We sell traditional riding gear to riders and saddlers who want the River Plate (gaucho) style for ranch work and parades.
We need a rowelled riding spur, complete with the harness that holds it on the boot.

1. **Volume:** 200 spurs a year, sold as 100 pairs.
2. **Boot:** one size, for ordinary adult riding boots, with an inside opening between 70 and 85 mm across the heel curve. It must be smooth where it touches the boot.
3. **Adjustment:** it fits booted ankles of 300 to 380 mm girth and an over-instep length of 150 to 175 mm from side to side, in steps of 20 mm or less.
4. **Fastening:** by hand, without tools, with a push of no more than 30 N. It must not come undone when the harness is slack.
5. **Comfort of the rider:** what crosses the top of the instep is at least 10 mm wide.
6. **Comfort of the horse:** the wheel rolls freely both ways. Its axle rises and falls no more than 0.5 mm as it rolls on a flat face. Its points have rounded corners and are at least 0.8 mm wide half a millimetre behind the tip.
7. **Reach:** no more than 70 mm behind the boot.
8. **Side load:** 200 N sideways at the wheel's axle, without a lasting bend.
9. **Harness load:** 300 N on the closed instep fastening, shared by the two sides of the spur, and 75 N round the ankle, without a lasting bend.
10. **Mass:** no more than 350 g complete.
11. **Surroundings and look:** rain, sweat and dust; it is wiped and oiled after use. Mainly silver-coloured, with traditional ornament on the outside.

The designer's answer:

**What pulls on the spur**

Two loads size nearly everything. The first is 200 N sideways at the wheel's axle, which bends whatever carries the wheel and twists its joint. The second is 300 N on the instep fastening, or 150 N at each side of the spur. That pull runs forward and inward, at about 35° to the centreline, so it bends the heel piece as well as stretching it. The ankle fastening sees only 75 N.

I choose a U-shaped band round the heel, a shank behind it with a forked end, and a toothed rowel in the fork. A strap passes under the arch, one chain crosses the instep, and a second strap closes round the ankle to hold up the overhanging shank.

**The wheel and its fork**

On points rounded to 0.5 mm, a 32 mm rowel with 12 of them would lift its axle by 15.5 × (1 − cos 15°) = 0.53 mm, which is too much. With 18 points the lift is 0.24 mm. The tips are 0.9 mm wide before their corners are rounded to 0.5 mm, and half a millimetre back they are over 1.1 mm wide.

The rowel is 2 mm carbon steel, laser-cut, drilled, hardened and blackened. It turns on a fixed 4 mm pin with 0.3 mm of play in the bore, and has 0.5 mm of side play in a 2.5 mm slot. The slot runs 18 mm forward of the pin, so the points clear its root by 2 mm. Cast to size, that slot would need a core 2.5 mm thick and 26 mm deep, so I saw it from a solid casting.

The pin lies 41 mm behind the outside of the band and 9 mm below its centreline. Each cheek is 4.5 mm thick with a rounded outside. Under the side load one cheek alone would carry 200 N × 18 mm = 3.6 N·m at the slot's root. On a section modulus of about 23 mm³ that is 156 MPa, about where cast bronze starts to yield (130 to 170 MPa). A loose pin held by a clip would allow that. A pin riveted into countersinks in both cheeks ties them together, and the stress falls to about 80 MPa.

**Joining shank to band**

One casting for band and shank would save a joint. But a flaw in the thick fork would then scrap the engraved band, and the slot would have to be sawn with the band in the way. I make band, collar and shank separately, each investment cast in phosphor bronze. At 200 a year a wax die pays its way, because the ornament comes with the casting.

The axle's 9 mm drop turns the side load into a twist of 1.8 N·m. A screwed stud could work loose under it and let the wheel lean. A 6.9 mm square tenon cannot turn in its 7 mm holes. It passes through collar and band, and its end is peened to hold the pieces during brazing. At the band's seat the bending is 200 N × 40.5 mm = 8.1 N·m, which would put 148 MPa in the tenon alone. The brazed seat, 18 mm across, therefore has to take the bending. So does the smaller braze between shank and collar, where 200 N × 36 mm on about 160 mm³ gives 45 MPa. The collar is 31 mm across, close to the rowel in size for the look of it.

**A band that two rings try to bend**

The rings at the arm ends sit 97 mm forward of the heel and 51 mm to each side. At the heel, 123 N × 50.7 mm + 86 N × 94 mm gives 14.3 N·m. The band is 20.6 mm high and 6 mm thick there, so with its edges rounded and the brazed tenon filling its hole the stress is 14.3 N·m / 118 mm³ = 121 MPa. A 5 mm wall would see about 176 MPa. Forward of the heel the bending falls, so height and wall taper too, to about 4 mm thick at the arm ends.

The engraving takes 0.5 mm from the arms. At the front of the rope borders, 5.2 N·m on a section of 14.5 × 4.1 mm gives about 130 MPa, the band's worst place. Round the heel the cuts run out to 0.2 mm, because the die's side blocks leave them there at a slant.

Each arm ends in an 8 mm barrel with an upright 5 mm hole for a ring of 3.5 mm wire, 23.5 mm outside. Soldered shut, that ring sees 0.318 × 150 N × 10 mm / 4.21 mm³ = 113 MPa, against about 170 MPa for annealed nickel silver.

**A chain that lies flat**

In a plain cable chain every second link stands on edge and digs into the boot. I alternate oblong wire links with curled strip links 13 mm wide, which lie flat and hinge on the wire bars. All are nickel silver and need no welding: each wire link's butt joint hides inside a strip link.

At 150 N the strip link's unbroken crown lies 3.0 mm off the line of pull. With 0.8 mm strip that gives about 340 MPa, against about 400 MPa for half-hard strip. Strip of 0.6 mm would bend at over 570 MPa. The wire links are 1.8 mm half-hard wire. Their bars bend over the edges of the 13 mm strip links, in the hook's bend too, so the wire sees 75 N × 2.25 mm / 0.573 mm³ = 295 MPa. The end link is 2.5 mm, because the shackle pulls on the middle of its bar: 75 N × 6.5 mm / 1.534 mm³ = 318 MPa, where 1.8 mm wire would see 850 MPa.

A buckle would need a leather end on the chain. A hook that takes any wire link needs nothing more, and the chain's taut pitch of 14.6 mm becomes the step of adjustment. The hook's throat is 5.3 mm and a strip link is 5.8 mm high, so the link has to be snapped past a spring tongue and a slack chain stays in. The hook hangs on an arm ring. It is hard flat wire, 1.5 × 5 mm, and 150 N × 3.7 mm / 1.875 mm³ plus 20 MPa of tension makes 316 MPa, below even the half-hard yield. A long wire loop at the end of the instep chain gives the fingers something to pull.

The arch strap is 2.5 mm leather, 36 mm wide under the arch and 15 mm in the folds, where 150 N gives 4 MPa.

A second chain, round the ankle, would need a clasp plate for its hook and bring the spur to about 405 g, 55 g too much. The ankle strap is 2 mm leather, 12 mm wide, and weighs 9 g. In a plain slot it could be drawn out when open. So it lies behind a lug cast on top of the band, and a button stud goes through both and is riveted flush on the boot side. At 75 N the leather sees 4.7 MPa beside a hole. If the boot bore none of that pull, 150 N × 12.2 mm would put about 58 MPa in the lug's root.

Seven holes, 15 mm apart, close the strap's other end over the same stud, behind the heel. Each 4 mm hole has a 5 mm slit on the side away from the tip. Together they open to 22.6 mm round, so the 7 mm head, 22 mm round, passes without stretching the leather, and the slit closes behind it. The stud is turned from nickel silver. The only bought part is the 0.8 mm waxed thread.

**Hot work first, leather last**

1. Push the tenon through collar and band; peen, braze and grind it flush. Then polish and silver-plate the body.
2. Rivet the rowel in over a shim, which keeps the side play.
3. Thread the hook on its open ring. Close and solder both arm rings, with the hook kept cool so that it stays hard.
4. Close the chain cold, link by link, and hang it on.
5. Fold the arch strap through the arm rings and sew it. Lay the ankle strap behind its lug and rivet the stud through both.

**Check against the brief**

1. Volume: met; every process suits 200 a year.
2. Boot: met; the opening is 76 mm where the heel curve meets the arms, and the inside is plain with rounded edges. Being one rigid size, it cannot fit every heel closely.
3. Adjustment: met; from 293 to 383 mm round the ankle in steps of 15 mm, with 3 mm taken off for the lug, and up to 196 mm over the instep, and shorter in steps of about 15 mm.
4. Fastening: it stays shut when slack. I estimate a push of 20 N at the hook, to be tested, and the stud's push is to be tested with it.
5. Instep width: met at the top, where the strip links are 13 mm wide; the 5 mm hook and shackle lie at the sides.
6. Rowel: met; 0.24 mm of lift, and points over 1.1 mm wide at the half millimetre.
7. Reach: met, 63 mm.
8. Side load: met by calculation, about 80 MPa at the fork's root before the small dots. Thinning the whole cheek by their 0.5 mm would give 80 × (4.5 / 4)² = 101 MPa, still under 130 MPa. It relies on a sound braze.
9. Harness load: to be tested. The band's 130 MPa sits at the low end of first yield for cast bronze, so before release the foundry must assure a higher yield, or the arms must be made thicker. Round the ankle, 75 N leaves the leather at 4.7 MPa and its lug at about 58 MPa.
10. Mass: met, about 315 g. The thick band is the price of the harness load, and leaves no room for a chain round the ankle. The leather there costs the ankle some of its silver look.
11. Surroundings and look: met with care. The steel rowel and pin are black, and rust if they are not oiled, and worn plating will show bronze.

design.py (build123d, millimetres) builds the pieces and their assembly, and ends with product, the parts list, where each made piece names the folder of its shop programs. Its other words: bodies: what moves as one, the first standing still; joins: how the copies of a body hold; joints: a tree, each at 0 in the pose drawn; order: each copy with the way it comes from, and how far; show: about six seconds of the product at work; set: formed after fitting; in_place: wound, tied or threaded where it sits; yearly: how many are made in a year; spec: the ratings, loads, sizes and flows of such a product.

FILE: design.py
"""Gaucho riding spur: engraved heel band, collar, forked shank with rowel, instep chain and leather straps."""
from functools import cache
from itertools import count
from math import asin, atan2, cos, degrees, hypot, pi, radians, sin, sqrt

from build123d import *


# Heel band. The body's origin is the outside of the heel, with x toward the toe.
HEEL_R, SPLAY = 43, 7  # the arms spread forward
INSIDE_R, INSIDE_SPLAY, HEEL_T = 38.4, 8, 6  # a 76 mm opening for the boot; the wall grows toward the heel, where the harness bends it most
BAND_EDGE = ((0, 10.3), (45, 7.6), (86, 3.3))  # x and half height, along one arc
BAND_ROUND, INSIDE_ROUND = 0.8, 2
SEAT_D, SEAT_X, SEAT_T = 18, -0.5, 2.5  # flat seat for the collar
LUG_AT, LUG, LUG_W, LUG_R, LUG_ROUND = (3.9, 18.5), (4, 20), 12, 1.5, 0.6  # holds the ankle strap, and stays behind the band's inside

# Terminals, measured along the straight of the arm
LEAF_AT, LEAF_R, LEAF_HIGH, LEAF_SUNK, LEAF_DRAFT, STALK_R = 39, 4.9, 3, 1.75, 9, 2.6
MIDRIB, LEAF_VEIN_L, LEAF_VEIN_AT, LEAF_VEIN_PITCH, LEAF_VEIN_SLANT = (8, 0.8), 5, 2.7, 2, 50
FLOWER_AT, FLOWER_R, FLOWER_OUT, FLOWER_HIGH = 49, 4.5, 0.9, 4.3
PETALS, PETAL_CUT, PETAL_CUT_AT, FLOWER_EYE_D = 8, (2.2, 0.5), 2.6, 1.8
BARREL_D, BARREL_OUT, BARREL_AT, BARREL_L = 8, 0.7, 50.5, 15
NOTCHES, NOTCH_PITCH, NOTCH_D = 4, 28, 1
RING_HOLE_AT, RING_HOLE_D, RING_SINK_D = 60, 5, 6

# Ornament, measured along the outside of the band from the heel
CUT_W, VEIN_W, CUT_DEEP, RIM_W = 0.6, 0.4, 0.5, 2.2
HEEL_CUT_DEEP = 0.2  # the cuts run out shallow round the heel, where the side blocks of the wax die leave them at a slant
RIM_LINE, ROPE = (15, 96), (34, 74)
ROPE_W, ROPE_PITCH, ROPE_SLANT, STRANDS, STRAND = 3.2, 2, 55, 17, (3.1, 1.2)
# A leaf: three points on its rib and on its tip, where its veins start, and how far they lean
HEEL_LEAF = dict(rib=((16, 4.3), (27, 1.9), (40, 0.1)), tip=((40.2, -0.1), (38.8, 3), (33.5, 4.9)), veins=range(17, 32, 4), lean=4.5)
TOE_LEAF = dict(rib=((96, 1.6), (83, 1.1), (69.5, 0.1)), tip=((69, -0.1), (70.8, 2.4), (76, 4.7)), veins=range(77, 94, 2), lean=-3)
BARBS, BARB_L, BARB_DROP = range(21, 33, 3), 0.6, 0.7  # short cuts along the heel leaf's rib

# Collar and shank
COLLAR_D, COLLAR_RIM, COLLAR_RIM_X, COVE_R = 31, 3, -2.4, 1.5
ROOT_X, HUB_D = -5, 12.5
SHANK_H, SHANK_ROUND, CHEEK_R = 10.5, 4.5, 8.3
SHANK_W = 11.5
PIN_X, PIN_Z = -41, -9
SHANK_TOP = ((-14, 4.6), (-23, 3.2), (-33, 0.4))
SHANK_UNDER = ((-27, -9.6), (-21, -7), (-13, -5.8))
DOT_D, DOT_DEEP = 1.2, 0.5
DOT_ROW = ((-8, -1), (-12, -1.4), (-15.5, -1.7), (-19.5, -2.2), (-23, -3), (-26.5, -4), (-29, -5))
DOT_FORK = ((-32, -5.2), (-34.5, -5), (-37, -4.7), (-31, -7), (-32.5, -8.4), (-34, -9.8), (-36, -11.3))  # the row forks, and closes round the pin
DOT_RING_R, DOT_RING, DOT_RING_FROM, DOT_RING_PITCH = 4.6, 9, 75, 29
SLOT_W, SLOT_DEEP = 2.5, 18
TENON, TENON_PLAY, PEEN_D = 7, 0.1, 7.8  # brazed square tenon; its rim is peened only enough to hold it in the fire
PEEN_SPARE = 0.5  # the tenon is milled this much longer, to stand proud for peening, and is ground flush after brazing

# Rowel and pin
ROWEL_D, ROWEL_ROOT_D, POINTS, GULLET_R = 32, 21.5, 18, 0.4
TIP_W, TIP_R = 0.9, 0.5  # the points are rounded, to roll on the hide without cutting
ROWEL_T, ROWEL_BORE = 2, 4.3
PIN_D, PIN_HOLE_D = 4, 4.1
PIN_HEAD_D, PIN_PROUD = 5.8, 0.2

# Bent pieces. In a run of steps a number is a straight, and a pair is a bend: angle, centre-line radius.
JOINT = 0.2  # links and shackle are butted, and hold by their temper: half-hard round wire and strip, hard flat wire
TERMINAL_RING_R, TERMINAL_WIRE = 10, 3.5
JOINT_LINE = 0.15  # what shows of a ring's silver-soldered joint
LINK_L, LINK_W, LINK_R, LINK_WIRE = 7.5, 17.5, 2.7, 1.8  # the inside radius of every link's corners is one wire diameter
END_L, END_W, END_R, END_WIRE = 10, 19, 3.75, 2.5  # heavier, since the shackle pulls on the middle of its bar
LOOP_L, LOOP_FLARE, LOOP_FLARE_R = 23, 18, 8  # the fingers draw the chain tight by this loop
STRIP_T, STRIP_W, STRIP_CURL_R, STRIP_CROWN_R, STRIP_CROWN, STRIP_FLAT = 0.8, 13, 2, 6.3, 32, 0.7
FLAT_T, FLAT_W = 1.5, 5  # hard flat wire of shackle and hook
SHACKLE_R, SHACKLE_TIP_R, SHACKLE_L = 3.7, 2.7, 16
HOOK_R, HOOK_L = 3.7, 23.5
# Tongue and bill leave a 5.3 mm throat, which springs over a 5.8 mm strip link with a push of about 20 N
TONGUE_L, TONGUE_SLANT, TONGUE_LIP, BILL_L, BILL_SLANT, BILL_LIP = 14, 14, 1, 6, 20, 2
LIP_FLARE, LIP_R = 25, 3

# Ankle strap, drawn closed at the second of its holes: 311 mm round the inside, and 296 to 386 mm in all, of which the lug takes 3 mm
ANKLE_R, ANKLE_T, ANKLE_W, ANKLE_GAP = 50.5, 2, 12, 0.3
ANKLE_STEP_R, ANKLE_LEAD, ANKLE_TAIL = 15, 2, 122  # the tail steps out just before the near end, and lies over it; angles
HOLES, HOLE_PITCH, HOLE_D = range(-1, 6), 15, 4  # counted from the stud toward the tip
STUD_ANGLE, STUD_Z, STUD_NECK_D, STUD_HEAD_D, STUD_HEAD_AT = 22.7, 22.5, 3.6, 7, 12.2  # the strap clears the collar
STUD_TENON_D, STUD_HOLE_D, STUD_RIVET_D = 2.8, 2.9, 4.6
LUG_GAP = 0.4  # the strap's curve clears the edges of the flat lug

# Strap
STRAP_T, FOLD_R, FOLD_CLOSE, TAB_R, LAP = 2.5, 3.75, 33, 4, 8
RING_HEADING, RING_REACH, FOLD_AT, LAP_GAP = 35, 9.4, 7.3, 0.1
STRAP_W, STRAP_END_W, FOLD_W, FOLD_TAPER_L, TAB_TAPER = 36, 19, 15, 14, 11
STITCHES, STITCH_PITCH, SEAM_AT, THREAD_D, THREAD_BEND = 6, 3, 5, 0.8, 1  # sewn through awl slits, which take no leather away

TILT, STRAP_TILT = 5.5, 10
STRIP_SPAN = 5  # between the two bars in a slack strip link
HOOK_AT, SHACKLE_AT = Location((104, -46, 22.5), (-98, 46, 138)), Location((99.5, 49.5, 18.5), (33, 9, -142))
# The chain: the place of its first link, then bend, sway and twist at each strip link. The link that the hook takes sets the length, in steps of 15 mm.
# It runs from the far ring's shackle to the near ring's hook
INSTEP_CHAIN = Location((85, 41, 10.6), (-61, -39, 190)), (
    (-23, 0, 2), (12, -2, 5), (44, 3, 3), (-4, -1, 3), (9, 0, 4), (4, 0, -4), (1, -4, 5), (15, 2, 1))

HEEL_ARC = HEEL_R * radians(90 - SPLAY)
NEAR_ARM = Plane((HEEL_R * (1 - sin(radians(SPLAY))), -HEEL_R * cos(radians(SPLAY)), 0), (1, 0, 0), (0, -1, 0)).rotated((0, 0, -SPLAY))
RING_HOLE = NEAR_ARM.from_local_coords((RING_HOLE_AT, 0, BARREL_OUT))
RING_Y = RING_HOLE.Y + RING_REACH * sin(radians(RING_HEADING))
EDGE_ARC = Edge.make_three_point_arc(*BAND_EDGE)


def on_band(s):
    """The point of the near arm's outside, s from the heel."""
    if s > HEEL_ARC:
        return NEAR_ARM.from_local_coords((s - HEEL_ARC, 0, 0))
    return Vector(HEEL_R * (1 - cos(s / HEEL_R)), -HEEL_R * sin(s / HEEL_R))


def rim(x):
    """Height of the line inside the band's plain rim."""
    centre = EDGE_ARC.arc_center
    return centre.Y + sqrt(EDGE_ARC.radius**2 - (x - centre.X) ** 2) - RIM_W


def on_side(s, z):
    """A point of the ornament, seen from the side as the wax die's side block sees it."""
    return Vector(on_band(s).X, z)


def border(span, above, below):
    """A strip that follows the rim line."""
    start, end = (on_band(s).X for s in span)
    with BuildSketch() as strip:
        with BuildLine():
            upper, lower = [ThreePointArc([(x, rim(x) + dz) for x in (start, (start + end) / 2, end)]) for dz in (above, -below)]
            Line(upper @ 0, lower @ 0)
            Line(upper @ 1, lower @ 1)
        make_face()
    return strip.sketch


def graver_cut(points, width):
    """A round-ended cut along the arc through three points."""
    with BuildSketch() as cut:
        SlotArc(Edge.make_three_point_arc(*points), width)
    return cut.sketch


def heel_u(heel, radius, splay=SPLAY):
    """A filled U: the heel curve from x = heel, and two arms that spread forward."""
    with BuildSketch() as plan:
        with BuildLine():
            curve = CenterArc((heel + radius, 0), radius, 90 + splay, 180 - 2 * splay)
            Polyline(curve @ 0, curve @ 0 - (curve % 0) * BARREL_AT, curve @ 1 + (curve % 1) * BARREL_AT, curve @ 1)
        make_face()
    return plan.sketch


def leaf_cuts(rib, tip, veins, lean, barbs=()):
    """Rib, tip, veins and barbs of one engraved leaf."""
    def on_rib(s):
        return (Edge.make_three_point_arc(*rib) @ ((s - rib[0][0]) / (rib[2][0] - rib[0][0]))).Y

    cuts = [graver_cut([on_side(*p) for p in line], CUT_W) for line in (rib, tip)]
    for s in veins:
        low, high = on_rib(s) + CUT_W + VEIN_W, rim(on_band(s + lean).X)
        cuts.append(graver_cut([on_side(s, low), on_side(s + 0.65 * lean, (low + high) / 2), on_side(s + lean, high)], VEIN_W))
    for s in barbs:
        cuts.append(graver_cut([on_side(s - BARB_L * t, on_rib(s) - BARB_DROP * sqrt(t)) for t in (0, 0.5, 1)], VEIN_W))
    return cuts


@cache
def engraving():
    """What is sunk into both arms: rim lines, rope borders, and a pair of veined leaves at each end of the panel."""
    with BuildSketch() as sunk:
        add(border(ROPE, 0, ROPE_W))
        with Locations([(x, rim(x) - ROPE_W / 2) for x in (on_band(ROPE[0]).X + ROPE_PITCH * k for k in range(1, STRANDS + 1))]):
            SlotOverall(*STRAND, rotation=ROPE_SLANT, mode=Mode.SUBTRACT)
        add([border(RIM_LINE, CUT_W / 2, CUT_W / 3), *leaf_cuts(**HEEL_LEAF, barbs=BARBS), *leaf_cuts(**TOE_LEAF)])
        mirror(about=Plane.XZ)
    with BuildPart() as skin:
        extrude(heel_u(-1, HEEL_R + 1) - heel_u(HEEL_CUT_DEEP, HEEL_R - CUT_DEEP), BAND_EDGE[0][1], both=True)
        extrude(Plane.XZ * sunk.sketch, 2 * HEEL_R, dir=(0, -1, 0), mode=Mode.INTERSECT)
    return [skin.part, skin.part.mirror(Plane.XZ)]


def terminal():
    """Leaf, flower and barrel, in the arm's frame."""
    inward = Vector(0, 0, -1).rotate(Axis.Y, SPLAY)  # the cuts lie along the draw of the wax die
    with BuildPart() as end:
        with BuildSketch(Plane.XY.offset(-LEAF_SUNK)):
            with BuildLine():
                back = CenterArc((LEAF_AT, 0), LEAF_R, 80, 200)
                Polyline(back @ 1, (FLOWER_AT, -STALK_R), (FLOWER_AT, STALK_R), back @ 0)
            make_face()
        extrude(amount=LEAF_HIGH + LEAF_SUNK, taper=LEAF_DRAFT)
        with BuildSketch(Plane.XY.offset(LEAF_HIGH)):
            with Locations((LEAF_AT + LEAF_VEIN_PITCH / 2, 0)):
                SlotOverall(*MIDRIB)
                for side in (1, -1):
                    with Locations((0, side * LEAF_VEIN_AT)), GridLocations(LEAF_VEIN_PITCH, 0, 4, 1):
                        SlotOverall(LEAF_VEIN_L, VEIN_W, rotation=-side * LEAF_VEIN_SLANT)
        extrude(amount=CUT_DEEP, dir=inward, mode=Mode.SUBTRACT)
        with Locations((FLOWER_AT, 0, FLOWER_OUT)):
            Sphere(FLOWER_R, rotation=(0, 90, 0))
        split(bisect_by=Plane.XY.offset(FLOWER_HIGH), keep=Keep.BOTTOM)
        with BuildSketch(Plane.XY.offset(FLOWER_HIGH)):
            with Locations((FLOWER_AT, 0)):
                Circle(FLOWER_EYE_D / 2)
                with PolarLocations(PETAL_CUT_AT, PETALS, 180 / PETALS):
                    SlotOverall(*PETAL_CUT)
        extrude(amount=CUT_DEEP, dir=inward, mode=Mode.SUBTRACT)
        with BuildSketch(Plane.YZ.offset(BARREL_AT)):
            with Locations((0, BARREL_OUT)):
                Circle(BARREL_D / 2)
        extrude(amount=BARREL_L)
        fillet(end.faces().sort_by(Axis.X)[-1].edges(), BAND_ROUND)
        with Locations([Pos(BARREL_AT + BARREL_L, 0, BARREL_OUT) * Rot(NOTCH_PITCH * (k - (NOTCHES - 1) / 2), 0, 0) for k in range(NOTCHES)]):
            with Locations((0, 0, (BARREL_D - BAND_ROUND) / 2)):
                Cylinder(NOTCH_D / 2, BARREL_D, rotation=(0, -60, 0), mode=Mode.SUBTRACT)
    return end.part


def ankle_lug():
    """An upright lug over the heel. The ankle strap bears on its back."""
    with BuildPart() as lug:
        with BuildSketch(Plane.XZ):
            with Locations(LUG_AT):
                RectangleRounded(*LUG, LUG_R)
        extrude(amount=LUG_W / 2, both=True)
        fillet([e for face in lug.faces().filter_by(Axis.Y) for e in face.edges()], LUG_ROUND)
    return lug.part


def plain_band():
    """The casting before its engraving and holes."""
    with BuildPart() as band:
        extrude(heel_u(0, HEEL_R) - heel_u(HEEL_T, INSIDE_R, INSIDE_SPLAY), HEEL_R, both=True)
        with BuildSketch(Plane.XZ):
            with BuildLine():
                edge = ThreePointArc(*BAND_EDGE)
                Polyline(edge @ 0, (-1, BAND_EDGE[0][1]), (-1, 0), (BAND_EDGE[2][0], 0), edge @ 1)
            make_face()
            mirror(about=Plane.XZ)
        extrude(amount=2 * HEEL_R, both=True, mode=Mode.INTERSECT)
        rims = [e for e in band.edges() if e.length > 2 * BAND_EDGE[0][1] + 1]
        outside = [e for e in rims if not heel_u(1, HEEL_R - 1).face().is_inside((e.center().X, e.center().Y))]
        fillet([e for e in rims if e not in outside], INSIDE_ROUND)
        fillet(outside, BAND_ROUND)
        end = NEAR_ARM * terminal()
        add([end, end.mirror(Plane.XZ)])
        with BuildSketch(Plane.YZ.offset(SEAT_X)):
            Circle(SEAT_D / 2)
        extrude(amount=SEAT_T)
        add(ankle_lug())
    return band.part


def make_heel_band():
    with BuildPart() as band:
        add(plain_band())
        with Locations(RING_HOLE, (RING_HOLE.X, -RING_HOLE.Y)), Locations(Plane.XY.offset(BARREL_D / 2), Plane.YX.offset(BARREL_D / 2)):
            CounterSinkHole(RING_HOLE_D / 2, RING_SINK_D / 2, BARREL_D, 90)
        with Locations(Plane.YZ.offset(HEEL_T)):
            Box(TENON, TENON, 3 * HEEL_T, mode=Mode.SUBTRACT)
            Cone(0, PEEN_D, PEEN_D, mode=Mode.SUBTRACT)
        with Locations(Plane((LUG_AT[0] + LUG[0] / 2, 0, STUD_Z), (0, 1, 0), (1, 0, 0))):
            CounterSinkHole(STUD_HOLE_D / 2, STUD_RIVET_D / 2, 2 * LUG[0], 90)
        add(engraving(), mode=Mode.SUBTRACT)
    return band.part


def collar_casting():
    """A dished disc with a beaded rim and a hub that runs into the shank; z points toward the toe."""
    rim_r = (COLLAR_D - COLLAR_RIM) / 2
    with BuildPart() as collar:
        with BuildSketch(Plane.XZ):
            with BuildLine():
                Polyline((HUB_D / 2, ROOT_X), (0, ROOT_X), (0, SEAT_X), (SEAT_D / 2, SEAT_X), (rim_r, COLLAR_RIM_X + COLLAR_RIM / 2))
                bead = CenterArc((rim_r, COLLAR_RIM_X), COLLAR_RIM / 2, 90, -240)
                cove = RadiusArc(bead @ 1, bead @ 1 + (-COVE_R * cos(radians(30)), COVE_R / 2), -COVE_R)
                TangentArc(cove @ 1, (HUB_D / 2, ROOT_X), tangent=(-1, 0))
            make_face()
        revolve(axis=Axis.Z)
    return collar.part


def make_collar():
    with BuildPart() as collar:
        add(collar_casting())
        Box(TENON, TENON, -4 * ROOT_X, mode=Mode.SUBTRACT)
    return collar.part


@cache
def shank_casting():
    """The neck and its round head, with the punched dots."""
    pin, half = Vector(PIN_X, PIN_Z), SHANK_H / 2
    with BuildPart() as shank:
        with BuildSketch(Plane.XZ):
            with BuildLine():
                head = CenterArc(pin, CHEEK_R, 95, 215)
                Spline((0, half), *SHANK_TOP, head @ 0, tangents=((-1, 0), head % 0))
                Spline(head @ 1, *SHANK_UNDER, (0, -half), tangents=(head % 1, (1, 0)))
                Line((0, half), (0, -half))
            make_face()
        extrude(amount=SHANK_W / 2, both=True)
        fillet([e for face in shank.faces().filter_by(Axis.Y) for e in face.edges().filter_by(GeomType.LINE, reverse=True)], SHANK_ROUND)
        split(bisect_by=Plane.YZ.offset(ROOT_X), keep=Keep.BOTTOM)
        dots = [*DOT_ROW, *DOT_FORK, *(pin + Vector(DOT_RING_R, 0).rotate(Axis.Z, DOT_RING_FROM + DOT_RING_PITCH * k) for k in range(DOT_RING))]
        faces = [shank.part.find_intersection_points(Axis((x, -SHANK_W, z), (0, 1, 0)))[0][0] for x, z, *_ in dots]
        with Locations([(p.X, side * (p.Y - DOT_D / 2 + DOT_DEEP), p.Z) for p in faces for side in (1, -1)]):
            Sphere(DOT_D / 2, rotation=(90, 0, 0), mode=Mode.SUBTRACT)
    return shank.part


def make_shank(peened=True):
    """Before it is peened, the tenon is longer by the volume of its head."""
    side = TENON - TENON_PLAY
    with BuildPart() as tenon:
        with BuildSketch(Plane.YZ.offset(ROOT_X)) as square:
            Rectangle(side, side)
        extrude(amount=HEEL_T - ROOT_X)
        with Locations(Plane.YZ.offset(HEEL_T)):
            Cone(side / 2, PEEN_D / 2, (PEEN_D - side) / 2, align=(Align.CENTER, Align.CENTER, Align.MAX))
    with BuildPart() as shank:
        add(shank_casting())
        if peened:
            add(tenon.part)
        else:
            extrude(square.sketch, tenon.part.volume / side**2)
        with Locations((PIN_X, 0, PIN_Z)):
            Box(2 * SLOT_DEEP, SLOT_W, 2 * ROWEL_D, mode=Mode.SUBTRACT)
            with Locations(Plane.XZ.offset(SHANK_W / 2), Plane.ZX.offset(SHANK_W / 2)):
                CounterSinkHole(PIN_HOLE_D / 2, PIN_HEAD_D / 2, SHANK_W, 90)
    return shank.part


def rowel_outline():
    with BuildSketch() as star:
        corners = [Vector(ROWEL_D / 2, -TIP_W / 2), Vector(ROWEL_D / 2, TIP_W / 2), Vector(ROWEL_ROOT_D / 2, 0).rotate(Axis.Z, 180 / POINTS)]
        Polygon([p.rotate(Axis.Z, 360 * k / POINTS) for k in range(POINTS) for p in corners], align=None)
        fillet([v for v in star.vertices() if hypot(v.X, v.Y) < ROWEL_ROOT_D / 2 + 1], GULLET_R)
        fillet([v for v in star.vertices() if hypot(v.X, v.Y) > ROWEL_D / 2], TIP_R)
    return star.sketch


def make_rowel():
    with BuildPart() as rowel:
        extrude(rowel_outline(), ROWEL_T / 2, both=True)
        Hole(ROWEL_BORE / 2)
    return rowel.part


def make_rowel_pin(riveted=True):
    face, neck = SHANK_W / 2, SHANK_W / 2 - (PIN_HEAD_D - PIN_D) / 2
    with BuildPart() as half:
        with BuildSketch(Plane.XZ):
            Polygon((0, 0), (PIN_D / 2, 0), (PIN_D / 2, neck), (PIN_HEAD_D / 2, face), (PIN_HEAD_D / 2, face + PIN_PROUD), (0, face + PIN_PROUD), align=None)
        revolve(axis=Axis.Z)
    with BuildPart() as pin:
        add(half.part)
        if riveted:
            mirror(about=Plane.XY)
        else:
            Cylinder(PIN_D / 2, half.part.volume / (pi * PIN_D**2 / 4), align=(Align.CENTER, Align.CENTER, Align.MAX))
    return pin.part


def centre_line(steps, start, heading):
    """The edges of a run of straights and bends in the XY plane."""
    at, way, edges = Vector(start), Vector(1, 0).rotate(Axis.Z, heading), []
    with BuildLine():
        for step in steps:
            edges.append(JernArc(at, way, step[1], step[0]) if isinstance(step, tuple) else Line(at, at + way * step))
            at, way = edges[-1] @ 1, edges[-1] % 1
    return edges


def bent(steps, start, heading, thick, wide=None):
    """Round wire, or strip if it has a width, bent along the steps."""
    path = Wire([e.edge() for e in centre_line(steps, start, heading)])
    with BuildPart() as piece:
        with BuildSketch(Plane(path @ 0, (0, 0, 1), path % 0)):
            Rectangle(wide, thick) if wide else Circle(thick / 2)
        sweep(path=path)
    return piece.part


def run_start(steps, end, way):
    """Start and heading of the steps that arrive at that end, going that way."""
    first = centre_line([(-s[0], s[1]) if isinstance(s, tuple) else s for s in steps[::-1]], end, degrees(atan2(-way.Y, -way.X)))[-1]
    return first @ 1, degrees(atan2(-(first % 1).Y, -(first % 1).X))


def ring(radius, wire):
    """A closed ring, with its joint on +x."""
    with BuildPart() as piece:
        Torus(radius, wire / 2, rotation=(0, 0, 180))
        with Locations(Plane.XZ * Pos(radius)):
            Torus(wire / 2, JOINT_LINE, mode=Mode.SUBTRACT)
    return piece.part

def link_run(length=LINK_L, width=LINK_W, radius=LINK_R, wire=LINK_WIRE):
    """An oblong link with its bars at x = 0 and x = length. The joint lies hidden in a strip link."""
    bar, side, corner = width - 2 * radius, length - 2 * radius, (90, radius)
    return [(bar - JOINT) / 2, corner, side, corner, bar, corner, side, corner, (bar - JOINT) / 2], (0, -JOINT / 2), -90, wire


def end_run():
    return link_run(END_L, END_W, END_R, END_WIRE)

def loop_run():
    """A long end link, a little wider at its free end."""
    bar, corner = END_W - 2 * END_R, (90, END_R)
    rise, run = 2 * LOOP_FLARE_R * (1 - cos(radians(LOOP_FLARE))), 2 * LOOP_FLARE_R * sin(radians(LOOP_FLARE))
    half = [(bar - JOINT) / 2, corner, LOOP_L - 2 * END_R - run, (-LOOP_FLARE, LOOP_FLARE_R), (LOOP_FLARE, LOOP_FLARE_R), corner]
    return [*half, bar + 2 * rise, *half[::-1]], (0, -JOINT / 2), -90, END_WIRE


def strip_run():
    """A crowned oval with its seam underneath, toward the boot."""
    crown = radians(STRIP_CROWN)
    under = (STRIP_CROWN_R - STRIP_CURL_R) * sin(crown) + STRIP_FLAT * cos(crown) - JOINT / 2
    half = [under, (180 - STRIP_CROWN, STRIP_CURL_R), STRIP_FLAT]
    return [*half, (2 * STRIP_CROWN, STRIP_CROWN_R), *half[::-1]], (JOINT / 2, -STRIP_CURL_R), 0, STRIP_T, STRIP_W


def shackle_run():
    """A pear-shaped loop with its wide end about the origin, and its joint in the middle of one side."""
    slope = degrees(asin((SHACKLE_R - SHACKLE_TIP_R) / SHACKLE_L))
    side = SHACKLE_L * cos(radians(slope))
    steps = [side / 2, (180 - 2 * slope, SHACKLE_TIP_R), side, (90 + slope, SHACKLE_R), (90 + slope, SHACKLE_R), side / 2 - JOINT]
    return steps, Vector(side / 2, -SHACKLE_R).rotate(Axis.Z, slope), slope, FLAT_T, FLAT_W


def hook_run():
    """The eye, about the origin, runs out into a spring tongue. The bill goes through any wire link, and the next strip link snaps in past the tongue."""
    eye = [TONGUE_LIP, (LIP_FLARE, LIP_R), TONGUE_L, (90 + TONGUE_SLANT, HOOK_R), (90, HOOK_R)]
    bill = [(180 - BILL_SLANT, HOOK_R), BILL_L, (-LIP_FLARE, LIP_R), BILL_LIP]
    return [*eye, HOOK_L, *bill], *run_start(eye, (0, -HOOK_R), Vector(1, 0)), FLAT_T, FLAT_W


def make_terminal_ring():
    return ring(TERMINAL_RING_R, TERMINAL_WIRE)


def make_wire_link():
    return bent(*link_run())


def make_end_link():
    return bent(*end_run())


def make_clasp_loop():
    return bent(*loop_run())


def make_strip_link():
    return bent(*strip_run())


def make_shackle():
    return bent(*shackle_run())


def make_hook():
    return bent(*hook_run())


def ankle_run():
    """Once round the ankle from the near end, then out and on over it. The ankle's centre is the origin."""
    near, outer = ANKLE_R - ANKLE_STEP_R, ANKLE_R + ANKLE_T + ANKLE_GAP
    away = sqrt((outer - ANKLE_STEP_R) ** 2 - near**2)
    turn = degrees(atan2(away, near))
    return [(360 - ANKLE_LEAD - turn, ANKLE_R), away, (turn, ANKLE_STEP_R), (ANKLE_TAIL, outer)], (ANKLE_R, 0), 90, ANKLE_T, ANKLE_W


def make_ankle_strap():
    """The tail has a row of holes, and the near end one for the stud. A 5 mm slit at each tail hole, away from the tip, takes no leather away."""
    between = ANKLE_R + (ANKLE_T + ANKLE_GAP) / 2
    pitch = degrees(HOLE_PITCH / (ANKLE_R + ANKLE_T + ANKLE_GAP))
    with BuildPart() as strap:
        add(bent(*ankle_run()))
        with Locations([Rot(0, 0, STUD_ANGLE + k * pitch) * Pos(between) for k in HOLES]):
            Cylinder(HOLE_D / 2, 2 * ANKLE_T, rotation=(0, 90, 0), align=(Align.CENTER, Align.CENTER, Align.MIN), mode=Mode.SUBTRACT)
        with Locations([Rot(0, 0, STUD_ANGLE) * Pos(between)]):
            Cylinder(STUD_NECK_D / 2, 2 * ANKLE_T, rotation=(0, 90, 0), align=(Align.CENTER, Align.CENTER, Align.MAX), mode=Mode.SUBTRACT)
    return strap.part


def make_ankle_stud(riveted=True):
    """A button stud whose shoulder sits on the lug; z runs outward from the boot side. Before it is riveted, its tenon is longer."""
    sink = (STUD_RIVET_D - STUD_TENON_D) / 2
    with BuildPart() as stud:
        Cylinder(STUD_TENON_D / 2, LUG[0], align=(Align.CENTER, Align.CENTER, Align.MIN))
        with Locations((0, 0, LUG[0])):
            Cylinder(STUD_NECK_D / 2, STUD_HEAD_AT - LUG[0], align=(Align.CENTER, Align.CENTER, Align.MIN))
        with Locations((0, 0, STUD_HEAD_AT)):
            Sphere(STUD_HEAD_D / 2)
        if riveted:
            Cone(STUD_RIVET_D / 2, STUD_TENON_D / 2, sink, align=(Align.CENTER, Align.CENTER, Align.MIN))
        else:
            Cylinder(STUD_TENON_D / 2, sink, align=(Align.CENTER, Align.CENTER, Align.MAX))
    return stud.part


def strap_run():
    """From the tab of the near end, round its fold, along the bow and back round the far fold."""
    close, heading = radians(FOLD_CLOSE), radians(RING_HEADING)
    drop = FOLD_R * (1 + cos(close)) - STRAP_T - LAP_GAP - TAB_R * (1 - cos(close))
    slant = drop / sin(close)
    straight = (FOLD_R + TAB_R) * sin(close) + slant * cos(close) + LAP
    along, inward = Vector(cos(heading), sin(heading)), Vector(-sin(heading), cos(heading))
    bow = Vector(0, RING_Y) + along * (FOLD_AT + straight) - inward * FOLD_R
    end = [LAP, (-FOLD_CLOSE, TAB_R), slant, (180 + FOLD_CLOSE, FOLD_R), straight]
    return [*end, (180 - 2 * RING_HEADING, -bow.Y / cos(heading)), *end[::-1]], bow + inward * (STRAP_T + LAP_GAP), 180 + RING_HEADING


def strap_width(s):
    """Width of the blank at s from its middle: a belly, ends that taper to fill the rings, and round tabs."""
    lengths = [e.length for e in STRAP_LINE]
    belly, fold, tip = lengths[5] / 2 + LAP, lengths[5] / 2 + lengths[4] + pi * FOLD_R / 2, sum(lengths) / 2

    def swell(x, reach):
        return (1 + cos(pi * min(abs(x) / reach, 1))) / 2

    return (STRAP_END_W + (STRAP_W - STRAP_END_W) * swell((s / belly) ** 2, 1) - (STRAP_END_W - FOLD_W) * swell(abs(s) - fold, FOLD_TAPER_L)
            - TAB_TAPER * max(1 - (tip - abs(s)) / LAP, 0) ** 3)


def seam_places():
    """The row of stitches in each lap; z runs through the leather and x across the strap."""
    tabs = [(tab @ t, (tab % t).rotate(Axis.Z, 90)) for tab, t in ((STRAP_LINE[0], SEAM_AT / LAP), (STRAP_LINE[-1], 1 - SEAM_AT / LAP))]
    return [Plane(middle + through * (STRAP_T + LAP_GAP) / 2, (0, 0, 1), through).location for middle, through in tabs]


def make_strap():
    with BuildPart() as strap:
        s = -sum(e.length for e in STRAP_LINE) / 2
        for edge in STRAP_LINE:
            cuts = 4 + int(edge.length / 8)
            for t in (k / cuts for k in range(cuts + 1)):
                with BuildSketch(Plane(edge @ t, (0, 0, 1), edge % t)):
                    Rectangle(strap_width(s + t * edge.length), STRAP_T)
            loft()
            s += edge.length
    return strap.part


def make_seam():
    """Saddle stitch: the thread shows between the holes on both faces."""
    half = STRAP_T + LAP_GAP / 2 + THREAD_D
    with BuildPart() as seam:
        with BuildSketch(Plane.XZ):
            with GridLocations(STITCH_PITCH, 0, STITCHES - 1, 1):
                RectangleRounded(STITCH_PITCH + THREAD_D, 2 * half, THREAD_BEND)
                Rectangle(STITCH_PITCH - THREAD_D, 2 * (half - THREAD_D), mode=Mode.SUBTRACT)
        extrude(amount=THREAD_D / 2, both=True)
    return seam.part


def chain(start, turns):
    """Places of the wire links and of the strip links between them. Each strip link turns alike on both its bars."""
    wires, strips = [start], []
    for bend, sway, twist in turns:
        strips.append(wires[-1] * Pos(LINK_L) * Rot(twist, bend, sway) * Pos(STRIP_SPAN / 2))
        wires.append(strips[-1] * Pos(STRIP_SPAN / 2) * Rot(twist, bend, sway))
    return wires, [place * Rot(90, 0, 0) for place in strips]


STRAP_LINE = centre_line(*strap_run())
BODY = Pos(0, 0, ROWEL_D / 2 - (Rot(0, TILT, 0) * Pos(PIN_X, 0, PIN_Z)).position.Z) * Rot(0, TILT, 0)
AXLE = BODY * Pos(PIN_X, 0, PIN_Z) * Rot(90, 0, TILT)
RING_AT = Pos((BODY * Pos(RING_HOLE)).position.X + RING_REACH * cos(radians(RING_HEADING)), 0, TERMINAL_RING_R + TERMINAL_WIRE / 2)
TERMINAL_RINGS = [RING_AT * Pos(0, side * RING_Y) * Rot(0, 0, side * RING_HEADING) * Rot(90, 0, -90) for side in (1, -1)]
STRAP_AT = RING_AT * Rot(0, -STRAP_TILT, 0)
ANKLE_AT = BODY * Pos(LUG_AT[0] - LUG[0] / 2 - LUG_GAP + ANKLE_R - ANKLE_T / 2, 0, STUD_Z) * Rot(0, 0, 180 - STUD_ANGLE)
STUD_AT = BODY * Pos(LUG_AT[0] + LUG[0] / 2, 0, STUD_Z) * Rot(0, -90, 0)
instep_wires, instep_strips = chain(*INSTEP_CHAIN)
END_LINK_AT = instep_wires[0] * Pos(LINK_L) * Rot(0, 0, 180)

if __name__ == "__main__":
    terminal_ring, seam = make_terminal_ring(), make_seam()
    wire_link, strip_link = make_wire_link(), make_strip_link()
    assembly = Compound(children=[
        BODY * make_heel_band(),  # Heel band-1
        BODY * Rot(0, 90, 0) * make_collar(),  # Collar-1
        BODY * make_shank(),  # Shank-1
        AXLE * make_rowel(),  # Rowel-1
        AXLE * make_rowel_pin(),  # Rowel pin-1
        *[place * terminal_ring for place in TERMINAL_RINGS],  # Terminal ring
        HOOK_AT * make_hook(),  # Hook-1
        SHACKLE_AT * make_shackle(),  # Shackle-1
        END_LINK_AT * make_end_link(),  # End link-1
        *[place * wire_link for place in instep_wires[1:-1]],  # Wire link
        *[place * strip_link for place in instep_strips],  # Strip link
        instep_wires[-1] * make_clasp_loop(),  # Clasp loop-1
        STRAP_AT * make_strap(),  # Strap-1
        *[STRAP_AT * place * seam for place in seam_places()],  # Seam
        ANKLE_AT * make_ankle_strap(),  # Ankle strap-1
        STUD_AT * make_ankle_stud(),  # Ankle stud-1
    ])

wire_names, strip_names = (f"Wire link-{k}" for k in count(1)), (f"Strip link-{k}" for k in count(1))


def link_names(first, wires, last):
    """The copies along one chain, from end to end."""
    between = [name for _ in wires[1:-1] for name in (next(strip_names), next(wire_names))]
    return [first, *between, next(strip_names), last]


def hinges(names, wires):
    """Every link of a chain hinges on the bar that it shares with the link before."""
    # A link also slides, sways and twists a little on its bar
    bars = [bar for before, after in zip(wires, wires[1:]) for bar in (before * Pos(LINK_L), after)]
    return [{"name": name, "type": "hinge", "on": on, "moves": name, "at": bar.position, "axis": bar.y_axis.direction, "slack": True}
            for on, name, bar in zip(["frame", *names[1:]], names[1:], bars)]


def closed(*names):
    """Steps in which an open link is closed cold round its neighbours."""
    return [{"put": [name], "in_place": "opened"} for name in names]


def hooked(hook, ring):
    """A hook is threaded on its ring while that is open, and is kept cool while the ring is soldered."""
    return {"group": f"{hook} on its ring", "steps": [{"put": [ring]}, {"put": [hook], "along": ring}]}


def turned_in(name, place, angle, way):
    """An open ring takes its eye through the gap, and is turned until its joint lies free for the torch."""
    return {"put": [name], "turn": {"at": place.position, "axis": place.z_axis.direction, "angle": angle}, "path": [way]}


def laid(title, steps, strips, *path):
    """A chain's strip links are closed round its wire links on the bench, and it is laid in place."""
    return [{"group": title, "steps": [*steps, *closed(*strips)]}, {"put": [f"@{title}"], "path": path}]


instep_names = link_names("End link-1", instep_wires, "Clasp loop-1")
links = hinges(instep_names, instep_wires)
CAST = {"material": "phosphor bronze", "finish": "silver"}
WIRE = {"material": "nickel silver", "finish": "nickel silver"}

product = {
    "name": "Gaucho riding spur",
    "yearly": 200,
    "pieces": {
        "Heel band": {"folder": "heel_band", **CAST},
        "Collar": {"folder": "collar", **CAST},
        "Shank": {"folder": "shank", **CAST, "set": True},
        "Rowel": {"folder": "rowel", "material": "steel C45", "finish": "blackened steel"},
        "Rowel pin": {"folder": "rowel_pin", "material": "mild steel S235", "finish": "blackened steel", "set": True},
        "Terminal ring": {"folder": "terminal_ring", **WIRE, "set": True},
        "Hook": {"folder": "hook", **WIRE},
        "Shackle": {"folder": "shackle", **WIRE, "set": True},
        "End link": {"folder": "end_link", **WIRE},
        "Wire link": {"folder": "wire_link", **WIRE},
        "Strip link": {"folder": "strip_link", **WIRE, "set": True},
        "Clasp loop": {"folder": "clasp_loop", **WIRE},
        "Strap": {"folder": "strap", "material": "leather", "finish": "#6b3a22 leather"},
        "Seam": {"bought": f"waxed thread {THREAD_D} mm", "material": "fabric", "finish": "black fabric", "grams": 0.1},
        "Ankle strap": {"folder": "ankle_strap", "material": "leather", "finish": "#6b3a22 leather"},
        "Ankle stud": {"folder": "ankle_stud", **WIRE, "set": True},
    },
    "bodies": {"frame": ["Heel band-1"], "rowel": ["Rowel-1"], **{j["moves"]: [j["moves"]] for j in links}},
    "joins": [
        ["Shank-1", "Heel band-1", "stake"],
        ["Shank-1", "Collar-1", "solder"], ["Collar-1", "Heel band-1", "solder"],  # silver-brazed by torch, all along the tenon
        ["Rowel pin-1", "Shank-1", "stake"],  # riveted over a shim beside the rowel
        *[[a, b, "linked"] for run in (
            ["End link-1", "Shackle-1", "Terminal ring-2", "Heel band-1", "Terminal ring-1", "Hook-1"],
            ["Terminal ring-1", "Strap-1", "Terminal ring-2"]) for a, b in zip(run, run[1:])],
        ["Ankle stud-1", "Heel band-1", "stake"], ["Ankle stud-1", "Ankle strap-1", "stake"],
        ["Seam-1", "Strap-1", "sew"], ["Seam-2", "Strap-1", "sew"],
    ],
    "joints": [{"name": "spin", "type": "hinge", "on": "frame", "moves": "rowel", "at": AXLE.position, "axis": [0, 1, 0]}, *links],
    "order": [
        {"put": ["Heel band-1"]},
        {"put": ["Collar-1"], "from": -BODY.x_axis.direction, "travel": 10},
        {"put": ["Shank-1"], "from": -BODY.x_axis.direction, "travel": 20},
        {"put": ["Rowel-1"], "from": -BODY.x_axis.direction, "travel": 30},
        {"put": ["Rowel pin-1"], "from": [0, -1, 0], "travel": 20},
        hooked("Hook-1", "Terminal ring-1"),
        *[turned_in(name, place, -125, place.y_axis.direction * 30) for name, place in zip(("@Hook-1 on its ring", "Terminal ring-2"), TERMINAL_RINGS)],
        *laid("instep chain", [{"put": instep_names[::2]}], instep_names[1::2], [10, 2, 0], [0, 0, -30]),
        *closed("Shackle-1"),
        {"put": ["Strap-1"], "in_place": "threaded"},  # after all hot and wet work
        {"put": ["Seam-1", "Seam-2"], "in_place": "threaded"},
        {"put": ["Ankle strap-1"], "from": BODY.z_axis.direction, "travel": 40},
        {"put": ["Ankle stud-1"], "from": -BODY.x_axis.direction, "travel": 20},  # riveted on the boot side
    ],
    # The two terminal rings share the 300 N pull on the closed harness.
    "spec": {"grams": 315, "loads": [{"on": "Shank-1", "newtons": 200, "way": [0, 1, 0], "at": AXLE.position},
                                     *[{"on": f"Terminal ring-{k}", "newtons": 150, "way": place.y_axis.direction} for k, place in enumerate(TERMINAL_RINGS, 1)],
                                     {"on": "Hook-1", "newtons": 150, "way": HOOK_AT.x_axis.direction, "at": (HOOK_AT * Pos(HOOK_L + HOOK_R)).position}]},
    "show": [{"move": {"spin": 720}, "seconds": 3, "steady": True},
             {"move": {"spin": 0}, "seconds": 3, "steady": True}],
}
